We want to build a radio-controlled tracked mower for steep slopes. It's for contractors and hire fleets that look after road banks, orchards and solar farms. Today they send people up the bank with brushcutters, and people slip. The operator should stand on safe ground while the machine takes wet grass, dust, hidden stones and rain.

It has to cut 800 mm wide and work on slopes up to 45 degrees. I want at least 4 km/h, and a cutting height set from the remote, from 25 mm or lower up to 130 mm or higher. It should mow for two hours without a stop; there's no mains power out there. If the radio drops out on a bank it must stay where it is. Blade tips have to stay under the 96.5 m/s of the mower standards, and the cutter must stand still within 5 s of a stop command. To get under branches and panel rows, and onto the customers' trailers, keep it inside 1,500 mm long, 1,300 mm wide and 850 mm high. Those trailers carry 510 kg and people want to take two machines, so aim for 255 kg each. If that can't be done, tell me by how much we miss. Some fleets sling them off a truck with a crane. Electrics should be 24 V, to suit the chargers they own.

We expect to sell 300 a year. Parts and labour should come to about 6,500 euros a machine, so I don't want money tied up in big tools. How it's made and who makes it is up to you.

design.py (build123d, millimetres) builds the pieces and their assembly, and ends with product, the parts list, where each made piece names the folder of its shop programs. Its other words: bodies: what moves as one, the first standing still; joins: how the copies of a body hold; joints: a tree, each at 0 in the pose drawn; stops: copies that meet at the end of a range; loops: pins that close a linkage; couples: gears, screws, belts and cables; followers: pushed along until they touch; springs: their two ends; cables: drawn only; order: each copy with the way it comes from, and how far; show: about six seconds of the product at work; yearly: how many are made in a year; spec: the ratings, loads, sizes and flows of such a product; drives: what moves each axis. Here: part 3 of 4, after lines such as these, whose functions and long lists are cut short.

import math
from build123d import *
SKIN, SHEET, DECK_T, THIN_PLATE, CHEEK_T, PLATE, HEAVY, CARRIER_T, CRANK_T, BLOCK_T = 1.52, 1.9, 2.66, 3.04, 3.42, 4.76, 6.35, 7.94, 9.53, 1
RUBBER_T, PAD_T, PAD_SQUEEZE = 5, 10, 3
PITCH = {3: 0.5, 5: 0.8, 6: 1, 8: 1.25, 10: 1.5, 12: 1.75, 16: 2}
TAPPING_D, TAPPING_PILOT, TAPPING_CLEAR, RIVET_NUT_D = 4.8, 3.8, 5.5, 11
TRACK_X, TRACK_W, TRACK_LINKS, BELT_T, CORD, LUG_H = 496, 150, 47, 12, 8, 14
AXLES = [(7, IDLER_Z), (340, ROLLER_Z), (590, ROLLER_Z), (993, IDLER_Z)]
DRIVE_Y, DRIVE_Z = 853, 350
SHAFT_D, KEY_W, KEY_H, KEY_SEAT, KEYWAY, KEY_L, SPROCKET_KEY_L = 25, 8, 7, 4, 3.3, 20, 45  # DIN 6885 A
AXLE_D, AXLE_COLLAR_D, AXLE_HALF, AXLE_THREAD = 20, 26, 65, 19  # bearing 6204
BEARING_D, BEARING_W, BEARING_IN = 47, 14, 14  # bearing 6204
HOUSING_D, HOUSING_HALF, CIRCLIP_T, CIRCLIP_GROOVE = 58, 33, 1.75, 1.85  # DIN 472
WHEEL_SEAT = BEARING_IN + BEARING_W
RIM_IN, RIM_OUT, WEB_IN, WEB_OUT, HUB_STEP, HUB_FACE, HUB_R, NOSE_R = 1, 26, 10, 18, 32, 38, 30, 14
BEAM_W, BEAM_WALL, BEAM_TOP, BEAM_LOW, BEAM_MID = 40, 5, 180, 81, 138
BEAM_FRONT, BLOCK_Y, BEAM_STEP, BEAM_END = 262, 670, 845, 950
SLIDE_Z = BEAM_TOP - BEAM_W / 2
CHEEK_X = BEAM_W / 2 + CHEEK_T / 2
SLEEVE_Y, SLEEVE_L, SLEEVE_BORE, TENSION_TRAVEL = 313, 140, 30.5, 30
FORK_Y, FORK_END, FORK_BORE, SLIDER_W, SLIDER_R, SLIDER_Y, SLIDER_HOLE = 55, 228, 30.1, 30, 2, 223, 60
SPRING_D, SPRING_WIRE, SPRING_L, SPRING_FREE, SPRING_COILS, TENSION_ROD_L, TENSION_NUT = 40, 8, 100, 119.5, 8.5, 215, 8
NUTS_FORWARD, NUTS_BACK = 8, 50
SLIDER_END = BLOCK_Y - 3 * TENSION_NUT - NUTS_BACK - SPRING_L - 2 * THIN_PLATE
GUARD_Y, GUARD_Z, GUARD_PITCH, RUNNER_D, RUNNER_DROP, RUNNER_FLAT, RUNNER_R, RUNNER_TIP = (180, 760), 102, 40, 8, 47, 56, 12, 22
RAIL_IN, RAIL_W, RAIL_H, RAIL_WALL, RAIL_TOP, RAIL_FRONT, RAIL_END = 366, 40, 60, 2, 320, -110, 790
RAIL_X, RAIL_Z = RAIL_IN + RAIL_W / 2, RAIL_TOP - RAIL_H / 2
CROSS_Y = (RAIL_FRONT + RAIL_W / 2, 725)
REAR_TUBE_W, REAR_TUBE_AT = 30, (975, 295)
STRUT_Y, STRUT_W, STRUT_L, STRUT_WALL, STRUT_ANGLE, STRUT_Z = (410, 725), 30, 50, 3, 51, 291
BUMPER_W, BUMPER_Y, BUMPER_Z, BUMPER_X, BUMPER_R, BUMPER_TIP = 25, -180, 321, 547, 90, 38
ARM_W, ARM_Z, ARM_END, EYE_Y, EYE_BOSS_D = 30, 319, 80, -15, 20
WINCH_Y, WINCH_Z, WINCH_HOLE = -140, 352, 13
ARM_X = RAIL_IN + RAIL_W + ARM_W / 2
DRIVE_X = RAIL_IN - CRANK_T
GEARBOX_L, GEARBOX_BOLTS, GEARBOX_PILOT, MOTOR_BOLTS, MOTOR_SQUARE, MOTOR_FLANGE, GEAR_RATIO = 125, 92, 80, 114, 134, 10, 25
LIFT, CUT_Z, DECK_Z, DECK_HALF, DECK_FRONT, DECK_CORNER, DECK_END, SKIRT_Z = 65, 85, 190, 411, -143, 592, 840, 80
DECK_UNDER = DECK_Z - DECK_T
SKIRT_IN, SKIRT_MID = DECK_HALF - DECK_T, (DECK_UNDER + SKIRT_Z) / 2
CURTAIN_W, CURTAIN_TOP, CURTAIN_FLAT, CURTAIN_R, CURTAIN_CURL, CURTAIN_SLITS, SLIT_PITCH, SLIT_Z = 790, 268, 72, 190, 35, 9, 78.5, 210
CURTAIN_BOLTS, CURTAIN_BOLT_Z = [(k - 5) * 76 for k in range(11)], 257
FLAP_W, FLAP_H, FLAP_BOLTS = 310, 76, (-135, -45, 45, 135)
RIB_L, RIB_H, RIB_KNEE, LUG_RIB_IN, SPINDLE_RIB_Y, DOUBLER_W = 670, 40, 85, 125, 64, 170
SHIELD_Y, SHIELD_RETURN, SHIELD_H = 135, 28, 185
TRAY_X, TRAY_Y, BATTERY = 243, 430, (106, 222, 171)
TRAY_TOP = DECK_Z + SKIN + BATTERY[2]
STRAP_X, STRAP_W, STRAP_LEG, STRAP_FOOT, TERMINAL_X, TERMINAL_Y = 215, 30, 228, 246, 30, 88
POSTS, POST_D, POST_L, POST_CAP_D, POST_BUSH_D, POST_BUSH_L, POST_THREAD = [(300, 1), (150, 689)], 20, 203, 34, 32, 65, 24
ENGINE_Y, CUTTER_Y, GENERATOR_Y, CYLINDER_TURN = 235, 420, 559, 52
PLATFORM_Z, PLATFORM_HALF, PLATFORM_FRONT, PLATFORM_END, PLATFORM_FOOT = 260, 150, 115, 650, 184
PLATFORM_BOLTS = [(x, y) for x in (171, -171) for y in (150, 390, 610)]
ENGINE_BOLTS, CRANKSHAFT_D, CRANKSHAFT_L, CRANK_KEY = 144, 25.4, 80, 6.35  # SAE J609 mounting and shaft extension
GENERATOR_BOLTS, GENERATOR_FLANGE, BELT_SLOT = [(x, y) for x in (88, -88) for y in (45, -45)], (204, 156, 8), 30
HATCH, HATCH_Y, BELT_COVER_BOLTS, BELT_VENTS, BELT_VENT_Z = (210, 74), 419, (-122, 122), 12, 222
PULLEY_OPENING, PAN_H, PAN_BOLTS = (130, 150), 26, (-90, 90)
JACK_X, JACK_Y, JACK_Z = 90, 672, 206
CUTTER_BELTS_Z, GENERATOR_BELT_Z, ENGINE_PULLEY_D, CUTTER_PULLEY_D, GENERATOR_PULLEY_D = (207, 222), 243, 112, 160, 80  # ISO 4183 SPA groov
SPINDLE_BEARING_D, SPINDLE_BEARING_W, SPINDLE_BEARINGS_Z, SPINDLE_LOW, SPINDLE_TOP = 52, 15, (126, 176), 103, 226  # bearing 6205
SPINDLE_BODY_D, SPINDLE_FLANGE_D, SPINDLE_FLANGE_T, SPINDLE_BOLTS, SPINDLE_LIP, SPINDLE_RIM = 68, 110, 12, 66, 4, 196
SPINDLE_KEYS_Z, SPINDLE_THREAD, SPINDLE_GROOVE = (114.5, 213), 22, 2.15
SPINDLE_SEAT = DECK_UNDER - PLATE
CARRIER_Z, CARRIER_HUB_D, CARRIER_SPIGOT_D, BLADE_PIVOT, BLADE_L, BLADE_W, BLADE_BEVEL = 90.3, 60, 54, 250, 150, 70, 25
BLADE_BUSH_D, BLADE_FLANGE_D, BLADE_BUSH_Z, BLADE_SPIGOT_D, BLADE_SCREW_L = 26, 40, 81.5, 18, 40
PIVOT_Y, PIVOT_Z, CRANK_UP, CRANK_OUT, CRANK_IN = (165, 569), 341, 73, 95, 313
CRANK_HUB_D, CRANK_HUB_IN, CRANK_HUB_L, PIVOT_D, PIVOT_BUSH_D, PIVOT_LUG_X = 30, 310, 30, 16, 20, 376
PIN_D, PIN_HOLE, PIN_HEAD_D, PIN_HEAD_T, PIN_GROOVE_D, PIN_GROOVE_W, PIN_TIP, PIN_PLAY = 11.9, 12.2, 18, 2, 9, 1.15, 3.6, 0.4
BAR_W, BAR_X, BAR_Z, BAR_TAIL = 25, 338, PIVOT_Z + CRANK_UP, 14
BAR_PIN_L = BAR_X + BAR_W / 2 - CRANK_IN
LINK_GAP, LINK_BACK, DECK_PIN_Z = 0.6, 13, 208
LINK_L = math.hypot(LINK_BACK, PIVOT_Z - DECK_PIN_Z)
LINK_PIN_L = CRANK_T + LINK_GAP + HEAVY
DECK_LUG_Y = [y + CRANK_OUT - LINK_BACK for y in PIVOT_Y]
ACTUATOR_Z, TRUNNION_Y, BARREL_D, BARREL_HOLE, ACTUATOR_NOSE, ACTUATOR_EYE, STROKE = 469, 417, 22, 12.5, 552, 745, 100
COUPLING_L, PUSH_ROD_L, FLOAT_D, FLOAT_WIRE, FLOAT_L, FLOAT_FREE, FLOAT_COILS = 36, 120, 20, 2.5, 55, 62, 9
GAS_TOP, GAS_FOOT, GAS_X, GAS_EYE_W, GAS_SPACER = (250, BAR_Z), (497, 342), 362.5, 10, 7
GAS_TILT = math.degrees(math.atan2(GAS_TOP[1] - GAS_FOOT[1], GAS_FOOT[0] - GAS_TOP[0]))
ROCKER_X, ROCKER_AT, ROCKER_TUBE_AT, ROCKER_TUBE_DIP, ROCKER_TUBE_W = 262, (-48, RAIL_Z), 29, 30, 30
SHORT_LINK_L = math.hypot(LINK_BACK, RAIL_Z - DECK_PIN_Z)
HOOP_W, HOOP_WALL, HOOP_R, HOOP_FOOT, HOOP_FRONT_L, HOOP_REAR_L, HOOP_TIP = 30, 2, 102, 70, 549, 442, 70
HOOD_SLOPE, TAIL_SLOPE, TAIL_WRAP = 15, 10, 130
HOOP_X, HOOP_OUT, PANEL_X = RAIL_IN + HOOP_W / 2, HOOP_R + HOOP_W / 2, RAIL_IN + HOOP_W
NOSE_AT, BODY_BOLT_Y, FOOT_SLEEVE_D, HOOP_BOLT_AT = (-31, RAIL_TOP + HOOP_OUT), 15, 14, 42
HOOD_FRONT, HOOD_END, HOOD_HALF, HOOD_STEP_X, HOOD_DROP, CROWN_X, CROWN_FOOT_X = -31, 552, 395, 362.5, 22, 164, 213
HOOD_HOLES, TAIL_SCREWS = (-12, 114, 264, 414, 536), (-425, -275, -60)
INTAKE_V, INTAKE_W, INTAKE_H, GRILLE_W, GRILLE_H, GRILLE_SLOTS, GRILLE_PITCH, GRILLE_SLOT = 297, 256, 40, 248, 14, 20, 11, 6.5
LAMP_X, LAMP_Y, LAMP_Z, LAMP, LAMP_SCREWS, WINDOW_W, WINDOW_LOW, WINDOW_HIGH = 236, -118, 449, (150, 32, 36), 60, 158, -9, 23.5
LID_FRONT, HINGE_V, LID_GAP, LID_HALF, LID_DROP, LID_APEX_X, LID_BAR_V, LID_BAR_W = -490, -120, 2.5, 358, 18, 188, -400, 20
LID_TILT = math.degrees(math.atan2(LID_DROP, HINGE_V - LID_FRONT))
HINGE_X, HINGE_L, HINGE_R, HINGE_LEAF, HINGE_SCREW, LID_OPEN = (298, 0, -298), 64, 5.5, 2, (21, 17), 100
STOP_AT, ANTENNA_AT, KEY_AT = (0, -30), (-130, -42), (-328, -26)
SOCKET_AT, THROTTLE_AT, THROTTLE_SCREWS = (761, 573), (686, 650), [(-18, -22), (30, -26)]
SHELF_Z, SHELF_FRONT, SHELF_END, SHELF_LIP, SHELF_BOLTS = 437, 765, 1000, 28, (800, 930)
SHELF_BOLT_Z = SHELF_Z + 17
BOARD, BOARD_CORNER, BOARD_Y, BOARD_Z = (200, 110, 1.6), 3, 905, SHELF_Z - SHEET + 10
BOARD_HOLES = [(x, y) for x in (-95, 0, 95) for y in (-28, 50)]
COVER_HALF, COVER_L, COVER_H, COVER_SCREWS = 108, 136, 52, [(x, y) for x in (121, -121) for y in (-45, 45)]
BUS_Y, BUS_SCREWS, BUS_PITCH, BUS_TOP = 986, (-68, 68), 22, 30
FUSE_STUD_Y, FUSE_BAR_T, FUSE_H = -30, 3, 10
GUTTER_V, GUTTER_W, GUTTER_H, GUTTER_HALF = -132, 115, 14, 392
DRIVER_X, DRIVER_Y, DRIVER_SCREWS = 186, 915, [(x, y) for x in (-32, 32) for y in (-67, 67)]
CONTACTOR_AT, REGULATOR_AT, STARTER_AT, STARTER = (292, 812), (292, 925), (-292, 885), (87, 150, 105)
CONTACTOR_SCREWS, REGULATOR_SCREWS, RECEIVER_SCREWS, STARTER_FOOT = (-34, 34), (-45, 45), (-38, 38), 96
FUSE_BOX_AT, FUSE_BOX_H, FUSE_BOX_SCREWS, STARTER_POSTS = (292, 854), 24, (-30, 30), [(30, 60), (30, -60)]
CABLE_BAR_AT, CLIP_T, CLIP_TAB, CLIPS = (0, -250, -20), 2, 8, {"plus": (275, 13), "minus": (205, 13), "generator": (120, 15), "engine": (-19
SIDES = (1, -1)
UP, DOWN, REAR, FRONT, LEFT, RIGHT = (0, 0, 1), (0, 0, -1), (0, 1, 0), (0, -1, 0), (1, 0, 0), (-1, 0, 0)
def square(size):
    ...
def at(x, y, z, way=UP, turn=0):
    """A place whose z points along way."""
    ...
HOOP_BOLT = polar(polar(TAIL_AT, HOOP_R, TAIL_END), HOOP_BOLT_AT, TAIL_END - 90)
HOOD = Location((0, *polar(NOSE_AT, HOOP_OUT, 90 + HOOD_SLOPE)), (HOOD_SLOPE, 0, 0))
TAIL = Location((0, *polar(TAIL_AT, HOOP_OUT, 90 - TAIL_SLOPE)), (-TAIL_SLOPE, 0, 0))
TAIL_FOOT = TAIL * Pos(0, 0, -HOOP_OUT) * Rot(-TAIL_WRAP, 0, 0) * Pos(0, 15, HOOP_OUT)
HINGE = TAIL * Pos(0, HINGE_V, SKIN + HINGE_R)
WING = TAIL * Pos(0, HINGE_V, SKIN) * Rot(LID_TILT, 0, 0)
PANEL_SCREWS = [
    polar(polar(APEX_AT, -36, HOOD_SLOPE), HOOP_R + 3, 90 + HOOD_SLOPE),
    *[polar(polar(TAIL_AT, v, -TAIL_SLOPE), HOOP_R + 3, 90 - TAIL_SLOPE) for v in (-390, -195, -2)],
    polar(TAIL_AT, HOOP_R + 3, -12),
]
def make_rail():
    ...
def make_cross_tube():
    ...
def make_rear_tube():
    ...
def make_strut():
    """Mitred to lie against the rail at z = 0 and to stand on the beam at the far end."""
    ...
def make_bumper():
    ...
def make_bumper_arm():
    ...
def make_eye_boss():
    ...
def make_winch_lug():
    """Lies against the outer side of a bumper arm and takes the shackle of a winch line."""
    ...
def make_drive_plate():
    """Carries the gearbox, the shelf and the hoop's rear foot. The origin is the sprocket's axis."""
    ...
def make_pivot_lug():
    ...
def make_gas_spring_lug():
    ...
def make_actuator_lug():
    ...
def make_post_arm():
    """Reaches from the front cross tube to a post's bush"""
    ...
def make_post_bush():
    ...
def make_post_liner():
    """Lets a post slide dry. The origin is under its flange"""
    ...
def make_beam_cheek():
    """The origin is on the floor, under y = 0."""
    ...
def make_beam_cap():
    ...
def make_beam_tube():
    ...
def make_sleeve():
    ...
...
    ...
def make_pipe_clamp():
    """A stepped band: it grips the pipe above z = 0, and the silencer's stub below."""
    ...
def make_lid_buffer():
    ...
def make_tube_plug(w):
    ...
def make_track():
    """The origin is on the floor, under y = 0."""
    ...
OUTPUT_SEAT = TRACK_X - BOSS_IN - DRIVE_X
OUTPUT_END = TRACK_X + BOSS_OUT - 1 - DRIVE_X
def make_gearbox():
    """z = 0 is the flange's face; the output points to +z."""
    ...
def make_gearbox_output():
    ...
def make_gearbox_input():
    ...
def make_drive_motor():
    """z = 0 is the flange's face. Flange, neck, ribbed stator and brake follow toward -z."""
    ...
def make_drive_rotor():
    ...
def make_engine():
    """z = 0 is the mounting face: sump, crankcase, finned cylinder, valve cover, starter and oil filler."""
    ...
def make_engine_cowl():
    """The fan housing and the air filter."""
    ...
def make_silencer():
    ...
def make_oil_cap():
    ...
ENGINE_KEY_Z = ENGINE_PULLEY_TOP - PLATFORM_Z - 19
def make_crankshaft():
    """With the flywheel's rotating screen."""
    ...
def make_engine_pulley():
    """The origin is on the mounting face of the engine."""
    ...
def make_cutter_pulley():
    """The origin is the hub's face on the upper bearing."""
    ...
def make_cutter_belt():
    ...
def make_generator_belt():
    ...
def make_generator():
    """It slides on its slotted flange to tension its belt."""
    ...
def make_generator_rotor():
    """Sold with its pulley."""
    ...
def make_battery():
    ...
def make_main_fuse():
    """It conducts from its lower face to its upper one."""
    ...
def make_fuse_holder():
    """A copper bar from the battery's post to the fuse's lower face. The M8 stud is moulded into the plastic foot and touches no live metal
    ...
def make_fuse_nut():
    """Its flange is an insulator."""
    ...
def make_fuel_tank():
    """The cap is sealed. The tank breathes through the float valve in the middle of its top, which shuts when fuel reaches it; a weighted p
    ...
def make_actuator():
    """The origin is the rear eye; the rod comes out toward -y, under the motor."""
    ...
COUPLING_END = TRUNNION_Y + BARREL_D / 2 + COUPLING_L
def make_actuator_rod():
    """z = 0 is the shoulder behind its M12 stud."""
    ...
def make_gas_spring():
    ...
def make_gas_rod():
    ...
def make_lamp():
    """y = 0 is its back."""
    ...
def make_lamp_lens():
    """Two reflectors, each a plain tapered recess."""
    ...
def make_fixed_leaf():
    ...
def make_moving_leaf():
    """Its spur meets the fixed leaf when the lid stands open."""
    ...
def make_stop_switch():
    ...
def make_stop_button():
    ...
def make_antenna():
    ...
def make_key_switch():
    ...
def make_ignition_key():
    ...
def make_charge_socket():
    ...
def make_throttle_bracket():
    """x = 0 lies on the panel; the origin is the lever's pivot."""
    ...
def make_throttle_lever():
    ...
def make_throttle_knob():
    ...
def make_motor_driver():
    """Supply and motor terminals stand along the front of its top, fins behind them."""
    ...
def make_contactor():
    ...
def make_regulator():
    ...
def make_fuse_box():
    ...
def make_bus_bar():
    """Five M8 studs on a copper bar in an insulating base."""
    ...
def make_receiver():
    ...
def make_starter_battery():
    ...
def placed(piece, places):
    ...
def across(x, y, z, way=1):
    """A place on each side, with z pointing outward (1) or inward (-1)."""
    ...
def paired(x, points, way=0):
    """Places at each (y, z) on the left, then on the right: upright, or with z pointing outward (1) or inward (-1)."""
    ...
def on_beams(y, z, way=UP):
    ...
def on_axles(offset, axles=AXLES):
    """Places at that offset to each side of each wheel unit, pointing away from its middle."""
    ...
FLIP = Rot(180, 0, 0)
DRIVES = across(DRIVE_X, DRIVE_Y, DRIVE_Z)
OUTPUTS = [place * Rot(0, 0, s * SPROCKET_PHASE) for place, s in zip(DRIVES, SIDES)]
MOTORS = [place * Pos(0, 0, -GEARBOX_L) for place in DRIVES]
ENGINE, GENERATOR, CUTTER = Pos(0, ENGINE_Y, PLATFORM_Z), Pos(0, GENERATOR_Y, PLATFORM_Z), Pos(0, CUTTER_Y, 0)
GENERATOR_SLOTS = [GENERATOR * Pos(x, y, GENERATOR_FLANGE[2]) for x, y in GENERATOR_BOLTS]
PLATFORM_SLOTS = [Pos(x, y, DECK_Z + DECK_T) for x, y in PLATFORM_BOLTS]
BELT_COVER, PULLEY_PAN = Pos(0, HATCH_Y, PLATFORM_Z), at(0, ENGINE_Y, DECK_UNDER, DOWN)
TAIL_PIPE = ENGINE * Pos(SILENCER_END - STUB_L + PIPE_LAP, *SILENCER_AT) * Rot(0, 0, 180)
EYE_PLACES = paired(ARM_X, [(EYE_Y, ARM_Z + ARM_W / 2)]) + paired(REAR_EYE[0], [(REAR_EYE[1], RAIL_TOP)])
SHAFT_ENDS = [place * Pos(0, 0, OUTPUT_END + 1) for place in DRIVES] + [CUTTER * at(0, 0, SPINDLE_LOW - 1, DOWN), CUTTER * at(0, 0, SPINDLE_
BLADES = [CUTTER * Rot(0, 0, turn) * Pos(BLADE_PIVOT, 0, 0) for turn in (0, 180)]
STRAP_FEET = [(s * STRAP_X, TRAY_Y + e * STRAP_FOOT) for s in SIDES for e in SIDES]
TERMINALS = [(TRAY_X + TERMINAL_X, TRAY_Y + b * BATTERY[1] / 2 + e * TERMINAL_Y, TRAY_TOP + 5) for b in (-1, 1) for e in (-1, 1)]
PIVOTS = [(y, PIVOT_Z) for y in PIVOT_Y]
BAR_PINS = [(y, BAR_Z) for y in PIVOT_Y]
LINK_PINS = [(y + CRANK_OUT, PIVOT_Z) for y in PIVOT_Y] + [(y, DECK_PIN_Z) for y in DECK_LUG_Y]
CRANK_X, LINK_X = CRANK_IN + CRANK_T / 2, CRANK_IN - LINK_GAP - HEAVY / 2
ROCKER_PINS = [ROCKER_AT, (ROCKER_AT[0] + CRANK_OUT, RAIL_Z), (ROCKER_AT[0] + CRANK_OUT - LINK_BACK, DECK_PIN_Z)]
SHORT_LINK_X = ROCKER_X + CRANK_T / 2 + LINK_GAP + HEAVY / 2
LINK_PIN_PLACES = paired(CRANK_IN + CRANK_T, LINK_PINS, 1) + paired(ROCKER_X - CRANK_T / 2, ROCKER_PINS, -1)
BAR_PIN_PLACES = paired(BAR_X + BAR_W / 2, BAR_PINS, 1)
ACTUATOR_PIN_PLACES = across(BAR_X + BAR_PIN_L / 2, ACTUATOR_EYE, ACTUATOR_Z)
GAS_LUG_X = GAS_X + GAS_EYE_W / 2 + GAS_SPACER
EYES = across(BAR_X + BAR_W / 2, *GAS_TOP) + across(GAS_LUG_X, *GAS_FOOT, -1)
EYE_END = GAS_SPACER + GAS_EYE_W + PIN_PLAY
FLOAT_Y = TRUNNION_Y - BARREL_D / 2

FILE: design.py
SPRING_Y, SPRING_END = SLIDER_END + THIN_PLATE, SLIDER_END + SPRING_L + 2 * THIN_PLATE
GUARDS, GUARD_X = [(y, GUARD_Z) for y in GUARD_Y], TRACK_X + CHEEK_X + (CHEEK_T + PLATE) / 2
GUARD_BOLTS = [(y + e * GUARD_PITCH / 2, z) for y, z in GUARDS for e in SIDES]
LAMPS = paired(LAMP_X, [(LAMP_Y + LAMP[1], LAMP_Z)])
LID = TAIL * Pos(0, HINGE_V, SKIN)
HINGE_SCREWS = [LID * Rot(LID_TILT * bool(x) * (way < 0), 0, 0) * Pos(x + e * HINGE_SCREW[0], way * HINGE_SCREW[1], HINGE_LEAF) for way in SIDES for x in HINGE_X for e in SIDES]
CABLE_BAR = TAIL * Pos(CABLE_BAR_AT)
CLIP_PLACES = {name: CABLE_BAR * at(x, 0, -LID_BAR_W / 2, DOWN) for name, (x, _) in CLIPS.items()}
THROTTLE = Pos(PANEL_X + SKIN, *THROTTLE_AT)
SHELF = Pos(0, 0, SHELF_Z)
STARTER_TERMINALS = [SHELF * Pos(STARTER_AT) * Pos(x, y, SKIN + STARTER[2] + 8) for x, y in STARTER_POSTS]
FUSE_HOLDERS = [Pos(TERMINALS[3]), STARTER_TERMINALS[0]]
FUSES = [place * Pos(0, FUSE_STUD_Y, FUSE_BAR_T) for place in FUSE_HOLDERS]
RIVET_NUT_L = 15
RIVET_NUTS = across(BAR_X + BAR_W / 2, *GAS_TOP, -1) + [at(s * HOOP_X, BODY_BOLT_Y, RAIL_TOP, DOWN) for s in SIDES] + across(RAIL_IN, *HOOP_BOLT)
RIVET_NUTS += [GENERATOR * at(x, y, 0, DOWN) for x, y in GENERATOR_BOLTS] + [BELT_COVER * at(x, 0, 0, DOWN) for x in BELT_COVER_BOLTS]
RIVET_NUTS += [at(x, y, DECK_Z, DOWN) for x, y in PLATFORM_BOLTS] + [at(x, ENGINE_Y, DECK_UNDER) for x in PAN_BOLTS]

if __name__ == "__main__":
    tapping_screw, lock_nut_6, lock_nut_8, lock_nut_12 = make_pan_screw(TAPPING_D, 13, 9.1, 3.6), make_nut(6), make_nut(8), make_nut(12)
    bolt_6x10, bolt_6x16, bolt_8x16, bolt_8x20, bolt_10x25 = make_bolt(6, 10), make_bolt(6, 16), make_bolt(8, 16), make_bolt(8, 20), make_bolt(10, 25)

    short_screw, washer_8, washer_12 = make_pan_screw(TAPPING_D, 9.5, 9.1, 3.6), disc(*WASHER[8]), disc(*WASHER[12])
    assembly = Compound(children=[
        *placed(make_rail(), [at(s * RAIL_X, RAIL_END, RAIL_Z, FRONT, 90 - 90 * s) for s in SIDES]),  # Rail
        *placed(make_cross_tube(), [at(0, y, RAIL_Z, LEFT) for y in CROSS_Y]),  # Cross tube
        at(0, *REAR_TUBE_AT, LEFT) * make_rear_tube(),  # Rear tube-1
        *placed(make_strut(), [Pos(s * (RAIL_IN + RAIL_W), y, STRUT_Z) * Rot(0, 0, 90 - 90 * s) * Rot(0, 90 + STRUT_ANGLE, 0) for s in SIDES for y in STRUT_Y]),  # Strut
        Pos(0, BUMPER_Y, BUMPER_Z) * make_bumper(),  # Bumper-1
        *placed(make_bumper_arm(), [at(s * ARM_X, ARM_END, ARM_Z, FRONT) for s in SIDES]),  # Bumper arm
        *placed(make_tube_plug(BUMPER_W), [at(s * BUMPER_X, BUMPER_Y + BUMPER_R + BUMPER_TIP, BUMPER_Z, REAR) for s in SIDES]),  # Bumper plug
        *placed(make_tube_plug(ARM_W), [at(s * ARM_X, ARM_END, ARM_Z, REAR) for s in SIDES]),  # Arm plug
        *placed(make_eye_bolt(), EYE_PLACES),  # Lifting eye
        *placed(make_eye_boss(), [place * Pos(0, 0, -ARM_W) for place in EYE_PLACES]),  # Eye boss
        *placed(make_winch_lug(), paired(ARM_X + (ARM_W + CRANK_T) / 2, [(WINCH_Y, WINCH_Z)])),  # Winch lug
        *placed(make_drive_plate(), paired(DRIVE_X + CRANK_T / 2, [(DRIVE_Y, DRIVE_Z)])),  # Drive plate
        *placed(make_pivot_lug(), paired(PIVOT_LUG_X + CRANK_T / 2, PIVOTS)),  # Pivot lug
        *placed(make_gas_spring_lug(), paired(GAS_LUG_X + CRANK_T / 2, [GAS_FOOT])),  # Gas spring lug
        *placed(make_actuator_lug(), [Pos(s * (BAR_X + e * (BAR_PIN_L - PLATE) / 2), ACTUATOR_EYE, ACTUATOR_Z) for s in SIDES for e in SIDES]),  # Actuator lug
        *placed(make_post_arm(), paired(POSTS[0][0], [(CROSS_Y[0] + RAIL_W / 2, RAIL_Z)])),  # Post arm
        *placed(make_post_bush(), [Pos(s * x, y, RAIL_TOP - RAIL_H) for s in SIDES for x, y in POSTS]),  # Post bush
        *placed(make_post_liner(), [Pos(s * x, y, RAIL_TOP - RAIL_H + POST_BUSH_L) for s in SIDES for x, y in POSTS]),  # Post liner
        *placed(make_rocker_lug(), [place * Rot(-90, 0, 0) for place in paired(SHORT_LINK_X, [ROCKER_AT])]),  # Rocker lug
        *placed(make_beam_cheek(), [Pos(s * (TRACK_X + e * CHEEK_X), 0, 0) for s in SIDES for e in SIDES]),  # Beam cheek
        *placed(make_beam_cap(), on_beams((BEAM_FRONT + BLOCK_Y) / 2, BEAM_MID - 4)),  # Beam cap
        *placed(make_beam_tube(), on_beams(BLOCK_Y + BLOCK_T, SLIDE_Z, REAR)),  # Beam tube
        *placed(make_sleeve(), on_beams(SLEEVE_Y, SLIDE_Z, REAR)),  # Sleeve
        *placed(make_rod_block(), on_beams(BLOCK_Y, SLIDE_Z, REAR)),  # Rod block
        *placed(make_fork_cheek(), [Pos(s * (TRACK_X + e * CHEEK_X), 0, 0) for s in SIDES for e in SIDES]),  # Fork cheek
        *placed(make_fork_tube(), on_beams(FORK_Y, SLIDE_Z, REAR)),  # Fork tube
        *placed(make_slider(), on_beams(SLIDER_Y, SLIDE_Z, REAR)),  # Slider
        *placed(make_rod(16, TENSION_ROD_L), on_beams(BLOCK_Y + BLOCK_T, SLIDE_Z, REAR)),  # Tension rod
        *placed(make_spring_washer(), [at(s * TRACK_X, y, SLIDE_Z, REAR) for s in SIDES for y in (SLIDER_END, SPRING_Y + SPRING_L)]),  # Spring washer
        *placed(make_tension_spring(), on_beams(SPRING_Y, SLIDE_Z, REAR)),  # Tension spring
        *placed(make_nut(16, TENSION_NUT), [at(s * TRACK_X, y, SLIDE_Z, REAR) for s in SIDES for y in (SPRING_END, SPRING_END + TENSION_NUT, BLOCK_Y - TENSION_NUT)]),  # Tension nut
        *placed(make_guard_plate(), paired(GUARD_X, GUARDS)),  # Guard plate
        *placed(make_guard_runner(), paired(GUARD_X + (PLATE + RUNNER_D) / 2, [(y, z - RUNNER_DROP) for y, z in GUARDS])),  # Guard runner
        *placed(washer_8, paired(GUARD_X + PLATE / 2, GUARD_BOLTS, 1)),  # Guard washer
        *placed(bolt_8x20, paired(GUARD_X + PLATE / 2 + WASHER[8][2], GUARD_BOLTS, 1)),  # Guard bolt
        *placed(lock_nut_8, paired(TRACK_X + BEAM_W / 2, GUARD_BOLTS, -1)),  # Guard nut
        *placed(make_bearing_housing(), paired(TRACK_X, AXLES, 1)),  # Bearing housing
        *placed(make_axle(), paired(TRACK_X, AXLES, 1)),  # Axle
        *placed(disc(28.6, AXLE_D, BEARING_W), on_axles(BEARING_IN)),  # Wheel bearing inner
        *placed(disc(BEARING_D, 29.2, BEARING_W), on_axles(BEARING_IN)),  # Wheel bearing outer
        *placed(make_clip(BEARING_D + 2.5, 41, CIRCLIP_T, 9), on_axles(WHEEL_SEAT)),  # Wheel circlip
        *placed(make_idler_wheel(), on_axles(WHEEL_SEAT, AXLES[::3])),  # Idler wheel
        *placed(make_roller(), on_axles(WHEEL_SEAT, AXLES[1:3])),  # Roller
        *placed(make_wheel_washer(), on_axles(WHEEL_SEAT + HUB_FACE)),  # Wheel washer
        *placed(bolt_8x20, on_axles(WHEEL_SEAT + HUB_FACE + THIN_PLATE)),  # Wheel bolt
        *placed(make_gearbox(), DRIVES),  # Gearbox
        *placed(make_gearbox_input(), DRIVES),  # Gearbox input
        *placed(make_gearbox_output(), OUTPUTS),  # Gearbox output
        *placed(bolt_10x25, [place * Pos(x, y, CRANK_T) for place in DRIVES for x, y in square(GEARBOX_BOLTS)]),  # Gearbox bolt
        *placed(make_drive_motor(), MOTORS),  # Drive motor
        *placed(make_drive_rotor(), MOTORS),  # Drive rotor
        *placed(bolt_8x20, [place * at(x, y, -MOTOR_FLANGE, DOWN) for place in MOTORS for x, y in square(MOTOR_BOLTS)]),  # Motor bolt
        *placed(make_sprocket(), [place * Pos(0, 0, TRACK_X - DRIVE_X) for place in OUTPUTS]),  # Sprocket
        *placed(make_key(KEY_W, KEY_H, SPROCKET_KEY_L), [place * Pos(SHAFT_D / 2 - KEY_SEAT, 0, (OUTPUT_SEAT + OUTPUT_END) / 2) for place in OUTPUTS]),  # Sprocket key
        *placed(make_key(KEY_W, KEY_H, KEY_L), [CUTTER * Pos(SHAFT_D / 2 - KEY_SEAT, 0, z) for z in SPINDLE_KEYS_Z]),  # Shaft key
        *placed(make_shaft_washer(), SHAFT_ENDS + [place * Pos(0, 0, CARRIER_Z + CARRIER_T) for place in BLADES]),  # Shaft washer
        *placed(bolt_10x25, [place * Pos(0, 0, CARRIER_T) for place in SHAFT_ENDS]),  # Shaft bolt
        *placed(make_track(), on_beams(0, 0)),  # Track
        Location() * make_deck_plate(),  # Deck plate-1
        *placed(make_skirt(), [Pos(0, 0, SKIRT_MID) * Rot(0, 90 - 90 * s, 0) for s in SIDES]),  # Skirt
        Pos(0, DECK_LUG_Y[1], DECK_UNDER) * make_deck_rib(),  # Deck rib-1
        *placed(make_lug_rib(), [Pos(0, DECK_LUG_Y[0], DECK_UNDER) * Rot(0, 0, 90 - 90 * s) for s in SIDES]),  # Lug rib
        *placed(make_spindle_rib(), [CUTTER * Pos(0, e * SPINDLE_RIB_Y, DECK_UNDER) for e in SIDES]),  # Spindle rib
        CUTTER * Pos(0, 0, SPINDLE_SEAT) * make_spindle_doubler(),  # Spindle doubler-1
        *placed(make_deck_lug(), paired(CRANK_X, LINK_PINS[2:]) + paired(ROCKER_X, ROCKER_PINS[2:])),  # Deck lug
        *placed(make_jack_lug(), [place * Rot(0, 0, 90) for place in paired(JACK_X, [(JACK_Y, JACK_Z)])]),  # Jack lug
        *placed(make_bolt(8, 40), [at(s * JACK_X, PLATFORM_END + DECK_T / 2 + 40, JACK_Z, REAR) for s in SIDES]),  # Jack screw
        Pos(-TRAY_X, SHIELD_Y, DECK_Z) * make_heat_shield(),  # Heat shield-1
        *placed(make_post_foot(), [at(s * x, y, DECK_UNDER, DOWN) for s in SIDES for x, y in POSTS]),  # Post foot
        *placed(make_tray(), paired(TRAY_X, [(TRAY_Y, DECK_Z)])),  # Tray
        Pos(0, DECK_FRONT, CURTAIN_TOP) * make_curtain(),  # Curtain-1
        Pos(0, DECK_FRONT, CURTAIN_TOP) * make_inner_curtain(),  # Inner curtain-1
        *placed(make_bolt(6, 25), [at(x, DECK_FRONT - 2 * RUBBER_T, CURTAIN_BOLT_Z, FRONT) for x in CURTAIN_BOLTS]),  # Curtain bolt
        *placed(lock_nut_6, [at(x, DECK_FRONT + DECK_T, CURTAIN_BOLT_Z, REAR) for x in CURTAIN_BOLTS]),  # Curtain nut
        Pos(0, DECK_END, SKIRT_MID) * make_rear_flap(),  # Rear flap-1
        *placed(bolt_6x16, [at(x, DECK_END + RUBBER_T, SKIRT_MID, REAR) for x in FLAP_BOLTS]),  # Flap bolt
        *placed(lock_nut_6, [at(x, DECK_END - DECK_T, SKIRT_MID, FRONT) for x in FLAP_BOLTS]),  # Flap nut
        CUTTER * Pos(0, 0, SPINDLE_BEARINGS_Z[0]) * make_spindle_housing(),  # Spindle housing-1
        *placed(bolt_8x20, [CUTTER * Pos(x, y, DECK_Z) for x, y in square(SPINDLE_BOLTS)]),  # Housing bolt
        CUTTER * Pos(0, 0, SPINDLE_LOW) * make_spindle(),  # Spindle-1
        *placed(disc(33.6, SHAFT_D, SPINDLE_BEARING_W), [CUTTER * Pos(0, 0, z) for z in SPINDLE_BEARINGS_Z]),  # Spindle bearing inner
        *placed(disc(SPINDLE_BEARING_D, 34.2, SPINDLE_BEARING_W), [CUTTER * Pos(0, 0, z) for z in SPINDLE_BEARINGS_Z]),  # Spindle bearing outer
        CUTTER * Pos(0, 0, SPINDLE_BEARINGS_Z[1] + SPINDLE_BEARING_W) * make_clip(SPINDLE_BEARING_D + 3, 45.5, 2, 10),  # Spindle circlip-1
        CUTTER * Pos(0, 0, SPINDLE_BEARINGS_Z[1] + SPINDLE_BEARING_W) * make_cutter_pulley(),  # Cutter pulley-1
        CUTTER * Pos(0, 0, CARRIER_Z) * make_carrier(),  # Carrier-1
        CUTTER * Pos(0, 0, CARRIER_Z) * make_carrier_hub(),  # Carrier hub-1
        *placed(make_blade(), [place * Pos(0, 0, CUT_Z) for place in BLADES]),  # Blade
        *placed(make_blade_bush(), [place * Pos(0, 0, BLADE_BUSH_Z) for place in BLADES]),  # Blade bush
        *placed(make_blade_screw(), [place * at(0, 0, BLADE_BUSH_Z, DOWN) for place in BLADES]),  # Blade screw
        *placed(make_nut(10, 10), [place * Pos(0, 0, CARRIER_Z + 2 * CARRIER_T) for place in BLADES]),  # Blade nut
        Pos(0, 0, PLATFORM_Z) * make_platform(),  # Platform-1
        *placed(bolt_8x20, [place * Pos(0, 0, WASHER[8][2]) for place in PLATFORM_SLOTS]),  # Platform bolt
        BELT_COVER * make_belt_cover(),  # Belt cover-1
        *placed(bolt_8x16, [BELT_COVER * Pos(x, 0, SKIN) for x in BELT_COVER_BOLTS]),  # Belt cover bolt
        PULLEY_PAN * make_pulley_pan(),  # Pulley pan-1
        *placed(bolt_8x16, [PULLEY_PAN * Pos(x, 0, SHEET) for x in PAN_BOLTS]),  # Pan bolt
        *placed(bolt_8x20, [ENGINE * at(x, y, -DECK_T, DOWN) for x, y in square(ENGINE_BOLTS)]),  # Engine bolt
        ENGINE * make_engine(),  # Engine-1
        ENGINE * make_engine_cowl(),  # Engine cowl-1
        ENGINE * make_silencer(),  # Silencer-1
        TAIL_PIPE * make_tail_pipe(),  # Tail pipe-1
        TAIL_PIPE * at(0, 0, 0, LEFT) * make_pipe_clamp(),  # Pipe clamp-1
        ENGINE * make_oil_cap(),  # Oil cap-1
        ENGINE * make_crankshaft(),  # Crankshaft-1
        ENGINE * Pos(CRANKSHAFT_D / 2 - CRANK_KEY / 2 - 0.4, 0, ENGINE_KEY_Z) * make_key(CRANK_KEY, CRANK_KEY, 32),  # Engine key-1
        ENGINE * make_engine_pulley(),  # Engine pulley-1
        ENGINE * at(0, 0, -CRANKSHAFT_L - 1, DOWN) * make_crank_bolt(),  # Crankshaft bolt-1
        GENERATOR * make_generator(),  # Generator-1
        GENERATOR * make_generator_rotor(),  # Generator rotor-1
        *placed(washer_8, GENERATOR_SLOTS + PLATFORM_SLOTS),  # Slot washer
        *placed(bolt_8x20, [place * Pos(0, 0, WASHER[8][2]) for place in GENERATOR_SLOTS]),  # Slot bolt
        *placed(make_cutter_belt(), [Pos(0, ENGINE_Y, z) for z in CUTTER_BELTS_Z]),  # Cutter belt
        Pos(0, ENGINE_Y, GENERATOR_BELT_Z) * make_generator_belt(),  # Generator belt-1
        *placed(make_battery(), [Pos(TRAY_X, TRAY_Y + b * BATTERY[1] / 2, DECK_Z + SKIN) for b in (-1, 1)]),  # Battery
        *placed(bolt_6x10, [Pos(p) for p in TERMINALS[:3]] + STARTER_TERMINALS[1:]),  # Terminal bolt
        *placed(make_fuse_holder(), FUSE_HOLDERS),  # Fuse holder
        *placed(make_bolt(6, 12), [place * Pos(0, 0, FUSE_BAR_T) for place in FUSE_HOLDERS]),  # Fuse bolt
        FUSES[0] * make_main_fuse(),  # Main fuse-1
        FUSES[1] * make_main_fuse(),  # Starter fuse-1
        *placed(make_fuse_nut(), [place * Pos(0, 0, FUSE_H) for place in FUSES]),  # Fuse nut
        Pos(-TRAY_X, TRAY_Y, DECK_Z + SKIN) * make_fuel_tank(),  # Fuel tank-1
        *placed(make_strap(), paired(STRAP_X, [(TRAY_Y, DECK_Z)])),  # Strap
        *placed(make_strap_pad(), paired(STRAP_X, [(TRAY_Y, TRAY_TOP + PAD_T - PAD_SQUEEZE)])),  # Strap pad
        *placed(bolt_8x16, [Pos(x, y, DECK_Z + SHEET) for x, y in STRAP_FEET]),  # Strap bolt
        *placed(lock_nut_8, [at(x, y, DECK_UNDER, DOWN) for x, y in STRAP_FEET]),  # Strap nut
        *placed(make_post(), [Pos(s * x, y, DECK_Z) for s in SIDES for x, y in POSTS]),  # Post
        *placed(make_post_cap(), [Pos(s * x, y, DECK_Z + POST_L) for s in SIDES for x, y in POSTS]),  # Post cap
        *placed(bolt_10x25, [at(s * x, y, DECK_UNDER - PLATE, DOWN) for s in SIDES for x, y in POSTS]),  # Post bolt
        *placed(make_crank_plate(), paired(CRANK_X, PIVOTS)),  # Crank plate
        *placed(make_crank_hub(), paired(CRANK_HUB_IN, PIVOTS, 1)),  # Crank hub
        *placed(disc(PIVOT_BUSH_D + 0.04, PIVOT_D, CRANK_HUB_L), paired(CRANK_HUB_IN, PIVOTS, 1)),  # Crank bush
        *placed(make_crank_pivot(), paired(PIVOT_LUG_X, PIVOTS, -1)),  # Crank pivot
        *placed(bolt_10x25, paired(PIVOT_LUG_X + CRANK_T, PIVOTS, 1)),  # Pivot bolt
        *placed(make_clip(23.4, 12, 1.3, 10), paired(CRANK_HUB_IN - PIN_PLAY / 2, PIVOTS, -1)),  # Pivot clip
        *placed(make_link(), [place * Rot(-math.degrees(math.asin(LINK_BACK / LINK_L)), 0, 0) for place in paired(LINK_X, LINK_PINS[2:])]),  # Link
        Pos(0, *ROCKER_AT) * Rot(-ROCKER_TUBE_DIP, 0, 0) * at(0, ROCKER_TUBE_AT, 0, LEFT) * make_cross_shaft(),  # Cross shaft-1
        *placed(make_rocker_arm(), paired(ROCKER_X, [ROCKER_AT])),  # Rocker arm
        *placed(make_short_link(), [place * Rot(-math.degrees(math.asin(LINK_BACK / SHORT_LINK_L)), 0, 0) for place in paired(SHORT_LINK_X, ROCKER_PINS[2:])]),  # Short link
        *placed(make_link_pin(), LINK_PIN_PLACES),  # Link pin
        *placed(make_clip(18.5, PIN_GROOVE_D, 1.1, 7.6), [place * Pos(0, 0, -LINK_PIN_L - PIN_PLAY - 1.1) for place in LINK_PIN_PLACES]),  # Link clip
        *placed(make_lift_bar(), [at(s * BAR_X, PIVOT_Y[0], BAR_Z, FRONT) for s in SIDES]),  # Lift bar
        *placed(make_bar_pin(), BAR_PIN_PLACES + ACTUATOR_PIN_PLACES),  # Bar pin
        *placed(make_clip(18.5, PIN_GROOVE_D, 1.1, 7.6), [place * Pos(0, 0, -BAR_PIN_L - PIN_PLAY - 1.1) for place in BAR_PIN_PLACES + ACTUATOR_PIN_PLACES]),  # Bar clip
        *placed(washer_12, paired(BAR_X - BAR_W / 2, BAR_PINS, -1)),  # Bar washer
        *placed(make_trunnion_lug(), [Pos(s * (BAR_X + e * (BAR_W + PLATE) / 2), TRUNNION_Y, ACTUATOR_Z) for s in SIDES for e in SIDES]),  # Trunnion lug
        *placed(make_barrel_pin(), across(BAR_X, TRUNNION_Y, ACTUATOR_Z)),  # Barrel pin
        *placed(make_actuator(), paired(BAR_X, [(ACTUATOR_EYE, ACTUATOR_Z)])),  # Actuator
        *placed(make_actuator_rod(), [at(s * BAR_X, COUPLING_END, ACTUATOR_Z, FRONT) for s in SIDES]),  # Actuator rod
        *placed(make_nut(12, COUPLING_L), [at(s * BAR_X, COUPLING_END, ACTUATOR_Z, FRONT) for s in SIDES]),  # Coupling nut
        *placed(make_rod(12, PUSH_ROD_L), [at(s * BAR_X, COUPLING_END - 18, ACTUATOR_Z, REAR) for s in SIDES]),  # Push rod
        *placed(washer_12, [at(s * BAR_X, y, ACTUATOR_Z, FRONT) for s in SIDES for y in (FLOAT_Y, FLOAT_Y - WASHER[12][2] - FLOAT_L)]),  # Float washer
        *placed(make_float_spring(), [at(s * BAR_X, FLOAT_Y - WASHER[12][2], ACTUATOR_Z, FRONT) for s in SIDES]),  # Float spring
        *placed(lock_nut_12, [at(s * BAR_X, FLOAT_Y - 2 * WASHER[12][2] - FLOAT_L, ACTUATOR_Z, FRONT) for s in SIDES]),  # Float nut
        *placed(make_gas_spring(), [place * Rot(90 - GAS_TILT, 0, 0) for place in paired(GAS_X, [GAS_FOOT])]),  # Gas spring
        *placed(make_gas_rod(), [place * Rot(90 - GAS_TILT, 0, 0) for place in paired(GAS_X, [GAS_TOP])]),  # Gas spring rod
        *placed(make_eye_bush(), EYES),  # Eye bush
        *placed(washer_8, [place * Pos(0, 0, EYE_END) for place in EYES]),  # Eye washer
        *placed(make_bolt(8, 30), [place * Pos(0, 0, EYE_END + WASHER[8][2]) for place in EYES]),  # Eye screw
        *placed(disc(RIVET_NUT_D, 8, RIVET_NUT_L), RIVET_NUTS),  # Rivet nut
        SHELF * make_shelf(),  # Shelf-1
        *placed(bolt_6x10, paired(DRIVE_X - SHEET, [(y, SHELF_BOLT_Z) for y in SHELF_BOLTS], -1)),  # Shelf bolt
        *placed(disc(4.2, 3, 10), [SHELF * Pos(x, BOARD_Y + y, -SHEET) for x, y in BOARD_HOLES]),  # Standoff
        Pos(0, BOARD_Y, BOARD_Z) * make_board(),  # Board-1
        *placed(make_pan_screw(3, 6, 5.6, 2.4), [Pos(x, BOARD_Y + y, BOARD_Z + BOARD[2]) for x, y in BOARD_HOLES]),  # Board screw
        SHELF * Pos(0, BOARD_Y) * make_board_cover(),  # Board cover-1
        SHELF * Pos(0, BOARD_Y - (COVER_L + SKIN) / 2) * make_cover_seal(),  # Cover seal-1
        SHELF * Pos(0, BUS_Y) * make_bus_bar(),  # Bus bar-1
        SHELF * Pos(0, BOARD_Y, COVER_H) * make_receiver(),  # Receiver-1

        *placed(tapping_screw, [SHELF * Pos(x, BOARD_Y, COVER_H + 4) for x in RECEIVER_SCREWS]),  # Receiver screw
        *placed(make_motor_driver(), paired(DRIVER_X, [(DRIVER_Y, SHELF_Z)])),  # Motor driver
        SHELF * Pos(CONTACTOR_AT) * make_contactor(),  # Contactor-1
        SHELF * Pos(FUSE_BOX_AT) * make_fuse_box(),  # Fuse box-1
        SHELF * Pos(REGULATOR_AT) * make_regulator(),  # Regulator-1
        SHELF * Pos(STARTER_AT) * make_starter_tray(),  # Starter tray-1
        SHELF * Pos(*STARTER_AT, SKIN) * make_starter_battery(),  # Starter battery-1
        SHELF * Pos(STARTER_AT) * make_starter_strap(),  # Starter strap-1
        SHELF * Pos(*STARTER_AT, SKIN + STARTER[2] + PAD_T - PAD_SQUEEZE) * make_starter_pad(),  # Starter pad-1
        *placed(tapping_screw, [SHELF * Pos(p) for p in shelf_screws()]),  # Shelf screw
        *placed(make_hoop(), paired(HOOP_X, [(0, 0)])),  # Hoop
        *placed(make_foot_sleeve(), paired(HOOP_X, [(BODY_BOLT_Y, RAIL_TOP)])),  # Foot sleeve
        Pos(0, *NOSE_AT) * Rot(HOOD_SLOPE, 0, 0) * make_nose(),  # Nose-1
        WING * Pos(0, LID_BAR_V - HINGE_V, -SKIN - 3 - LID_BAR_W / 2) * Rot(0, 90, 0) * make_lid_bar(),  # Lid bar-1
        CABLE_BAR * Rot(0, 90, 0) * make_cable_bar(),  # Cable bar-1
        TAIL * Pos(0, GUTTER_V, -HOOP_W) * make_gutter(),  # Gutter-1
        *placed(make_cable_clip(CLIPS["plus"][1]), [CLIP_PLACES["plus"], CLIP_PLACES["minus"]]),  # Lead clip
        *placed(make_cable_clip(CLIPS["engine"][1]), [CLIP_PLACES["generator"], CLIP_PLACES["engine"]]),  # Loom clip
        *placed(short_screw, [place * Pos(0, 0, CLIP_T) for place in CLIP_PLACES.values()]),  # Clip screw
        *placed(make_lid_buffer(), [WING * at(s * HINGE_X[0], LID_BAR_V - HINGE_V, -SKIN - 3, DOWN) for s in SIDES]),  # Lid buffer
        *placed(make_bolt(8, 45), paired(HOOP_X, [(BODY_BOLT_Y, RAIL_TOP + HOOP_W)])),  # Body bolt
        *placed(bolt_8x20, across(DRIVE_X, *HOOP_BOLT, -1)),  # Hoop bolt
        *placed(make_lamp_bracket(), LAMPS),  # Lamp bracket
        *placed(make_lamp(), LAMPS),  # Lamp
        *placed(make_lamp_lens(), LAMPS),  # Lamp lens
        *placed(make_pan_screw(5, 10, 9.5, 3.7), [place * at(e * LAMP_SCREWS / 2, SHEET, 0, REAR) for place in LAMPS for e in SIDES]),  # Lamp screw
        HOOD * make_hood(),  # Hood-1
        HOOD * Pos(0, HOOD_FRONT) * make_hood_filler(),  # Hood filler-1
        HOOD * Pos(0, INTAKE_V, INTAKE_H) * make_intake_box(),  # Intake box-1
        HOOD * Pos(0, INTAKE_V, INTAKE_H + GRILLE_H) * make_grille(),  # Grille-1
        *placed(tapping_screw, [HOOD * Pos(s * HOOP_X, v, SKIN) for s in SIDES for v in HOOD_HOLES[1:]]),  # Hood screw
        TAIL * make_tail_cover(),  # Tail cover-1
        *placed(tapping_screw, [place * Pos(s * HOOP_X, 0, SKIN) for place in [*[TAIL * Pos(0, v) for v in TAIL_SCREWS], TAIL_FOOT] for s in SIDES]),  # Tail screw
        LID * make_lid(),  # Lid-1
        *placed(make_fixed_leaf(), [HINGE * Pos(x, 0) for x in HINGE_X]),  # Fixed leaf
        *placed(make_moving_leaf(), [HINGE * Pos(x, 0) * Rot(LID_TILT * bool(x), 0, 0) for x in HINGE_X]),  # Moving leaf
        *placed(make_pan_screw(5, 12, 9.5, 3.7), HINGE_SCREWS),  # Hinge screw
        *placed(make_nut(5), [place * Pos(0, 0, -HINGE_LEAF - SKIN) * FLIP for place in HINGE_SCREWS]),  # Hinge nut
        Pos(PANEL_X + SKIN / 2, 0) * make_left_panel(),  # Left panel-1
        Pos(-PANEL_X - SKIN / 2, 0) * make_right_panel(),  # Right panel-1
        *placed(tapping_screw, paired(PANEL_X + SKIN, PANEL_SCREWS, 1)),  # Panel screw
        TAIL * Pos(*STOP_AT, SKIN) * make_stop_switch(),  # Stop switch-1
        TAIL * Pos(*STOP_AT, SKIN) * make_stop_button(),  # Stop button-1
        TAIL * Pos(STOP_AT) * FLIP * make_nut(22, 6),  # Stop nut-1
        TAIL * Pos(*ANTENNA_AT, SKIN) * make_antenna(),  # Antenna-1
        TAIL * Pos(ANTENNA_AT) * FLIP * lock_nut_8,  # Antenna nut-1
        TAIL * Pos(*KEY_AT, SKIN) * make_key_switch(),  # Key switch-1
        TAIL * Pos(*KEY_AT, SKIN) * make_ignition_key(),  # Ignition key-1
        at(PANEL_X + SKIN, *SOCKET_AT, LEFT) * make_charge_socket(),  # Charge socket-1
        *placed(make_nut(19, 4), [TAIL * Pos(KEY_AT) * FLIP, at(PANEL_X, *SOCKET_AT, RIGHT)]),  # Panel nut
        THROTTLE * make_throttle_bracket(),  # Throttle bracket-1
        THROTTLE * make_throttle_lever(),  # Throttle lever-1
        THROTTLE * make_throttle_knob(),  # Throttle knob-1
        *placed(short_screw, [THROTTLE * at(2, y, z, LEFT) for y, z in THROTTLE_SCREWS]),  # Throttle screw
    ])


# ---------------------------------------------------------------- Product

STEEL, SHEET_STEEL, SHAFT_STEEL = "mild steel S235", "steel DC01", "steel C45"
BLACK, ZINC, BRIGHT = "black paint", "zinc steel", "steel"
NAMES = {1: "left", -1: "right"}
ADJUSTER_TURNS = [360 * run / PITCH[16] for run in (-NUTS_FORWARD, NUTS_BACK)]
WHEELS = ("front idler", "front roller", "rear roller", "rear idler")


def made(material, finish, *names):
    return {name: {"folder": name.lower().replace(" ", "_"), "material": material, "finish": finish} for name in names}


def standard(size, *names):
    return {name: {"bought": size} for name in names}


def bought(what, material, finish, grams, threads=(), **more):
    return {"bought": what, "material": material, "finish": finish, "grams": grams, **({"threads": list(threads)} if threads else {}), **more}


def thread(d, start, end, points=((0, 0),), male=False, pitch=None):
    """Threads along z at each of these points."""
    return [{"male": male, "d": d, "pitch": pitch or PITCH[d], "from": [x, y, start], "to": [x, y, end]} for x, y in points]


def some(name, *numbers):
    return [f"{name}-{k}" for k in numbers or (1,)]


def every(name, count):
    return some(name, *range(1, count + 1))


def own(side, name, count=1, *which):
    """One side's copies of a piece that each side has so many of."""
    return some(name, *[count * (side < 0) + k for k in which or range(1, count + 1)])


def joined(how, firsts, seconds):
    return [[a, b, how] for a in firsts for b in seconds]


def pairs(how, firsts, seconds):
    return [[a, b, how] for a, b in zip(firsts, seconds)]


def put(copies, way=UP, travel=60):
    return {"put": copies, "from": list(way), "travel": travel}


def led(copies, *path):
    return {"put": copies, "path": [list(move) for move in path]}


def group(name, *steps):
    return {"group": name, "steps": [{"put": steps[0]}, *steps[1:]]}


def normal(place, sign=1):
    return [round(sign * v, 4) for v in place.z_axis.direction]


def hinge(name, on, point, axis=LEFT, **more):
    return {"name": name, "type": "hinge", "on": on, "moves": name, "at": list(point), "axis": list(axis), **more}


def slide(name, on, point, axis, **more):
    return {**hinge(name, on, point, axis, **more), "type": "slide"}


GEARBOX = "planetary gearbox 25:1, 200 N m, 4 kN radial load"
MOTOR = "brushless motor 24 V 1800 W 2800 rpm with Hall sensors and 12 N m spring-applied holding brake"
PETROL_ENGINE = "four-stroke petrol motor 452 cc 9.2 kW, governed at 3200 rpm, vertical shaft 25.4 x 80 mm, 12 V starter"
DYNAMO = "permanent-magnet generator 28 V 2500 W with slotted flange and SPA 80 pulley"
ACTUATOR = "linear actuator 24 V 50 W 1500 N, 100 mm stroke, self-locking lead screw, limit switches"
GAS_SPRING = "gas spring 18/8, 120 mm stroke, 150 N"
FUSE_HOLDER = "terminal fuse holder MRBF 58 V 300 A with insulated M8 stud"
WORK_LAMP = "LED work lamp 24 V 18 W IP67"
LID_HINGE = "torque hinge 64 mm 3 N m with stop"
STOP = "emergency stop switch 22 mm, 2 NC, 24 V 6 A"
KEY_SWITCH = "key switch 19 mm 24 V 10 A"
THROTTLE_CONTROL = "friction throttle control with cable"

pieces = {
    **made(STEEL, BLACK, "Rail", "Cross tube", "Rear tube", "Strut", "Bumper", "Bumper arm", "Drive plate", "Pivot lug", "Gas spring lug", "Actuator lug", "Post arm", "Post bush", "Eye boss", "Rocker lug", "Winch lug"),
    **made(STEEL, BLACK, "Beam cheek", "Beam cap", "Beam tube", "Sleeve", "Rod block", "Fork cheek", "Fork tube", "Bearing housing", "Guard plate", "Guard runner"),
    **made("structural steel S355", BLACK, "Slider"),
    **made(STEEL, BLACK, "Deck plate", "Skirt", "Deck rib", "Lug rib", "Spindle rib", "Spindle doubler", "Deck lug", "Jack lug", "Post foot", "Platform", "Carrier", "Carrier hub"),
    **made(STEEL, BLACK, "Crank plate", "Crank hub", "Link", "Short link", "Cross shaft", "Rocker arm", "Lift bar", "Trunnion lug", "Hoop", "Foot sleeve", "Lid bar", "Cable bar"),
    **made(SHEET_STEEL, BLACK, "Tray", "Strap", "Shelf", "Board cover", "Starter tray", "Starter strap", "Nose", "Lamp bracket", "Hood", "Hood filler", "Intake box", "Grille"),
    **made(SHEET_STEEL, BLACK, "Tail cover", "Lid", "Left panel", "Right panel", "Belt cover", "Pulley pan", "Heat shield", "Gutter"),
    **made("stainless steel 304", "stainless steel", "Tail pipe"),
    **made("acetal (POM)", "black plastic", "Post liner"),
    **made(STEEL, ZINC, "Spring washer", "Wheel washer", "Shaft washer", "Post", "Post cap"),
    **made(SHAFT_STEEL, ZINC, "Crank pivot", "Link pin", "Bar pin", "Barrel pin", "Eye bush", "Blade bush"),
    **made(SHAFT_STEEL, BRIGHT, "Axle", "Spindle"),
    **made("spring steel", "#9a5a3c paint", "Tension spring"),
    **made("spring steel", ZINC, "Float spring"),
    **made("aluminium A356", "#2c2d30 paint", "Idler wheel", "Roller"),
    **made("cast steel", ZINC, "Sprocket"),
    **made("aluminium 6061-T6", "aluminium", "Spindle housing"),
    **made("wear steel 450 HB", "blackened steel", "Blade"),
    **made("rubber", "black rubber", "Curtain", "Inner curtain", "Rear flap", "Cover seal"),
    **made("foam", "black rubber", "Strap pad", "Starter pad"),
    **made("FR4", "green plastic", "Board"),
    # Bolts in tapped holes go in with medium threadlocker, except on battery terminals.
    **standard("ISO4017 M6x10", "Shelf bolt", "Terminal bolt"),
    **standard("ISO4017 M6x16", "Flap bolt"),
    **standard("ISO4017 M6x25", "Curtain bolt"),
    **standard("ISO4017 M6x12", "Fuse bolt"),
    **standard("ISO4017 M8x16", "Strap bolt", "Belt cover bolt", "Pan bolt"),
    **standard("ISO4017 M8x20", "Wheel bolt", "Guard bolt", "Motor bolt", "Platform bolt", "Engine bolt", "Slot bolt", "Hoop bolt", "Housing bolt"),
    **standard("ISO4017 M8x30", "Eye screw"),
    **standard("ISO4017 M8x40", "Jack screw"),
    **standard("ISO4017 M8x45", "Body bolt"),
    **standard("ISO4017 M10x25", "Gearbox bolt", "Shaft bolt", "Post bolt", "Pivot bolt"),
    **standard(f"ISO10642 M10x{BLADE_SCREW_L}", "Blade screw"),
    **standard("ISO7045 M3x6", "Board screw"),
    **standard("ISO7045 M5x10", "Lamp screw"),
    **standard("ISO7045 M5x12", "Hinge screw"),
    **standard("TAPPING 4.8x9.5", "Clip screw", "Throttle screw"),
    **standard("TAPPING 4.8x13", "Receiver screw", "Shelf screw", "Hood screw", "Tail screw", "Panel screw"),
    **standard("ISO7040 M5", "Hinge nut"),
    **standard("ISO7040 M6", "Curtain nut", "Flap nut"),
    **standard("ISO7040 M8", "Guard nut", "Strap nut", "Antenna nut"),
    **standard("ISO7040 M12", "Float nut"),
    **standard("ISO4035 M16", "Tension nut"),
    **standard("ISO7089 M8", "Slot washer", "Eye washer", "Guard washer"),
    **standard("ISO7089 M12", "Bar washer", "Float washer"),
    **standard("DIN6799 9", "Link clip", "Bar clip"),
    **standard("DIN6799 12", "Pivot clip"),
    **standard(f"ROD M16x{TENSION_ROD_L}", "Tension rod"),
    **standard(f"ROD M12x{PUSH_ROD_L}", "Push rod"),
    **standard("STANDOFF M3x10", "Standoff"),
    **standard("FOOT 12x3", "Lid buffer"),
    "Wheel bearing inner": bought("sealed ball bearing 6204-2RS", "steel", BRIGHT, 33),
    "Wheel bearing outer": bought("sealed ball bearing 6204-2RS", "steel", BRIGHT, 73),
    "Spindle bearing inner": bought("sealed ball bearing 6205-2RS", "steel", BRIGHT, 42),
    "Spindle bearing outer": bought("sealed ball bearing 6205-2RS", "steel", BRIGHT, 86),
    "Bumper plug": bought("ribbed tube plug 25 x 25", "LDPE", "black plastic", 3),
    "Arm plug": bought("ribbed tube plug 30 x 30", "LDPE", "black plastic", 4),
    "Lifting eye": bought("eye bolt DIN 580 M12", "steel", ZINC, 180, thread(12, 0, -20.5, male=True)),
    "Rivet nut": bought("blind rivet nut M8, flush head", "steel", ZINC, 5, thread(8, 0, RIVET_NUT_L)),
    "Blade nut": bought("all-metal lock nut ISO 7042 M10, class 10", "steel", ZINC, 12, thread(10, 0, 10)),
    "Pipe clamp": bought("stainless lap-joint exhaust band clamp 24.5 to 28 mm", "stainless steel", "stainless steel", 30),
    "Coupling nut": bought("coupling nut DIN 6334 M12", "steel", ZINC, 50, thread(12, 0, COUPLING_L)),
    "Wheel circlip": bought("circlip DIN 472 47 x 1.75", "spring steel", "blackened steel", 6, flexible=True),
    "Spindle circlip": bought("circlip DIN 472 52 x 2", "spring steel", "blackened steel", 8, flexible=True),
    "Lead clip": bought("rubber-lined P-clip 13 mm, DIN 3016", "steel", "black rubber", 7),
    "Loom clip": bought("rubber-lined P-clip 15 mm, DIN 3016", "steel", "black rubber", 8),
    "Sprocket key": bought("parallel key DIN 6885 A 8 x 7 x 45", "steel", BRIGHT, 19),
    "Shaft key": bought("parallel key DIN 6885 A 8 x 7 x 20", "steel", BRIGHT, 8),
    "Engine key": bought("parallel key 1/4 x 1/4 x 1 1/4 inch", "steel", BRIGHT, 10),
    "Crankshaft bolt": bought("washer-head bolt 7/16-20 x 1 inch", "steel", ZINC, 55, thread(11.11, 0, -25.4, male=True, pitch=1.27)),
    "Crank bush": bought("sintered bronze bush 16 x 20 x 30", "sintered bronze", "bronze", 23),
    "Track": bought("rubber track 150 x 60 x 47 with steel cores and cords", "rubber", "#2b2b2d rubber", 12500),
    "Gearbox": bought(GEARBOX, "aluminium", BLACK, 3900, thread(10, 0, -20, square(GEARBOX_BOLTS)) + thread(8, -GEARBOX_L, 14 - GEARBOX_L, square(MOTOR_BOLTS))),
    "Gearbox input": bought(GEARBOX, "steel", BRIGHT, 300),
    "Gearbox output": bought(GEARBOX, "steel", BRIGHT, 1200, thread(10, OUTPUT_END, OUTPUT_END - 24)),
    "Drive motor": bought(MOTOR, "aluminium", BLACK, 7000),
    "Drive rotor": bought(MOTOR, "steel", BRIGHT, 500),
    "Engine": bought(PETROL_ENGINE, "aluminium", "#55575a paint", 24000, thread(8, 0, 22, square(ENGINE_BOLTS))),
    "Engine cowl": bought(PETROL_ENGINE, "PP", "black plastic", 1600),
    "Silencer": bought(PETROL_ENGINE, "steel", "blackened steel", 1900),
    "Oil cap": bought(PETROL_ENGINE, "PA6", "yellow plastic", 40),
    "Crankshaft": bought(PETROL_ENGINE, "steel", "blackened steel", 3500, thread(11.11, -CRANKSHAFT_L, 28 - CRANKSHAFT_L, pitch=1.27)),
    "Engine pulley": bought("stacked engine pulley SPA 112, three grooves, bore 25.4", "cast iron", "blackened steel", 3200),
    "Cutter pulley": bought("V-belt pulley SPA 160, two grooves, bore 25", "cast iron", "blackened steel", 2300),
    "Cutter belt": bought("cogged wedge belt XPA 800, matched", "rubber", "black rubber", 90),
    "Generator belt": bought("cogged wedge belt XPA 950", "rubber", "black rubber", 105),
    "Generator": bought(DYNAMO, "aluminium", "aluminium", 4500),
    "Generator rotor": bought(DYNAMO, "steel", BRIGHT, 1000),
    "Battery": bought("sealed lead-acid traction battery 12 V 38 Ah", "ABS", "#17383a plastic", 10200, thread(6, BATTERY[2] + 5, BATTERY[2] - 7, [(TERMINAL_X, e * TERMINAL_Y) for e in SIDES])),
    "Starter battery": bought("sealed lead-acid starter battery 12 V 9 Ah", "ABS", "black plastic", 2800, thread(6, STARTER[2] + 8, STARTER[2] - 4, STARTER_POSTS)),
    "Main fuse": bought("terminal fuse MRBF 58 V 250 A", "ceramic", "black plastic", 20),
    "Starter fuse": bought("terminal fuse MRBF 58 V 100 A", "ceramic", "black plastic", 20),
    "Fuse holder": bought(FUSE_HOLDER, "copper", "black plastic", 55, thread(8, FUSE_BAR_T + FUSE_H, FUSE_BAR_T + FUSE_H + 14, [(0, FUSE_STUD_Y)], male=True)),
    "Fuse nut": bought("insulating flange nut M8 for MRBF fuses", "stainless steel", "red plastic", 8, thread(8, 0, 11)),
    "Bus bar": bought("insulated bus bar 250 A with five M8 studs", "copper", "black plastic", 220),
    "Fuse box": bought("covered blade fuse box, two fuses of 15 A", "PA6", "black plastic", 40),
    "Fuel tank": bought("fuel tank 7.1 L with sealed cap, roll-over vent valve and weighted, filtered pick-up", "HDPE", "#3f1414 plastic", 950),
    "Actuator": bought(ACTUATOR, "aluminium", "#77797c paint", 1100),
    "Actuator rod": bought(ACTUATOR, "stainless steel", "stainless steel", 250, thread(12, 0, 16, male=True)),
    "Gas spring": bought(GAS_SPRING, "steel", BLACK, 130),
    "Gas spring rod": bought(GAS_SPRING, "steel", "chrome", 70),
    "Motor driver": bought("brushless motor driver 24 V 100 A, 120 A peak, with brake output", "aluminium", "aluminium", 700),
    "Contactor": bought("sealed contactor 250 A with 24 V 5 W coil", "PA6", "black plastic", 430),
    "Regulator": bought("three-phase rectifier and regulator 28 V 90 A with fail-safe generator brake", "aluminium", "aluminium", 450),
    "Receiver": bought("radio receiver 2.4 GHz 5 V, 10 channels, i-BUS serial output, with fail-safe", "ABS", "black plastic", 30),
    "Antenna": bought("stub antenna 2.4 GHz", "TPE", "black plastic", 20, thread(8, 0, -14, male=True)),
    "Lamp": bought(WORK_LAMP, "aluminium", BLACK, 200, [{"male": False, "d": 5, "pitch": PITCH[5], "from": [e * LAMP_SCREWS / 2, 0, 0], "to": [e * LAMP_SCREWS / 2, -11, 0]} for e in SIDES]),
    "Lamp lens": bought(WORK_LAMP, "PC", "white plastic", 20),
    "Fixed leaf": bought(LID_HINGE, "zinc", BLACK, 40),
    "Moving leaf": bought(LID_HINGE, "zinc", BLACK, 35),
    "Stop switch": bought(STOP, "PA6", "yellow plastic", 45, thread(22, 0, -12, male=True, pitch=1)),
    "Stop button": bought(STOP, "PA6", "red plastic", 12),
    "Stop nut": bought("panel nut M22 x 1", "PA6", "black plastic", 3, thread(22, 0, 6, pitch=1)),
    "Key switch": bought(KEY_SWITCH, "zinc", "black plastic", 60, thread(19, 0, -12, male=True, pitch=1)),
    "Ignition key": bought(KEY_SWITCH, "brass", "black plastic", 8),
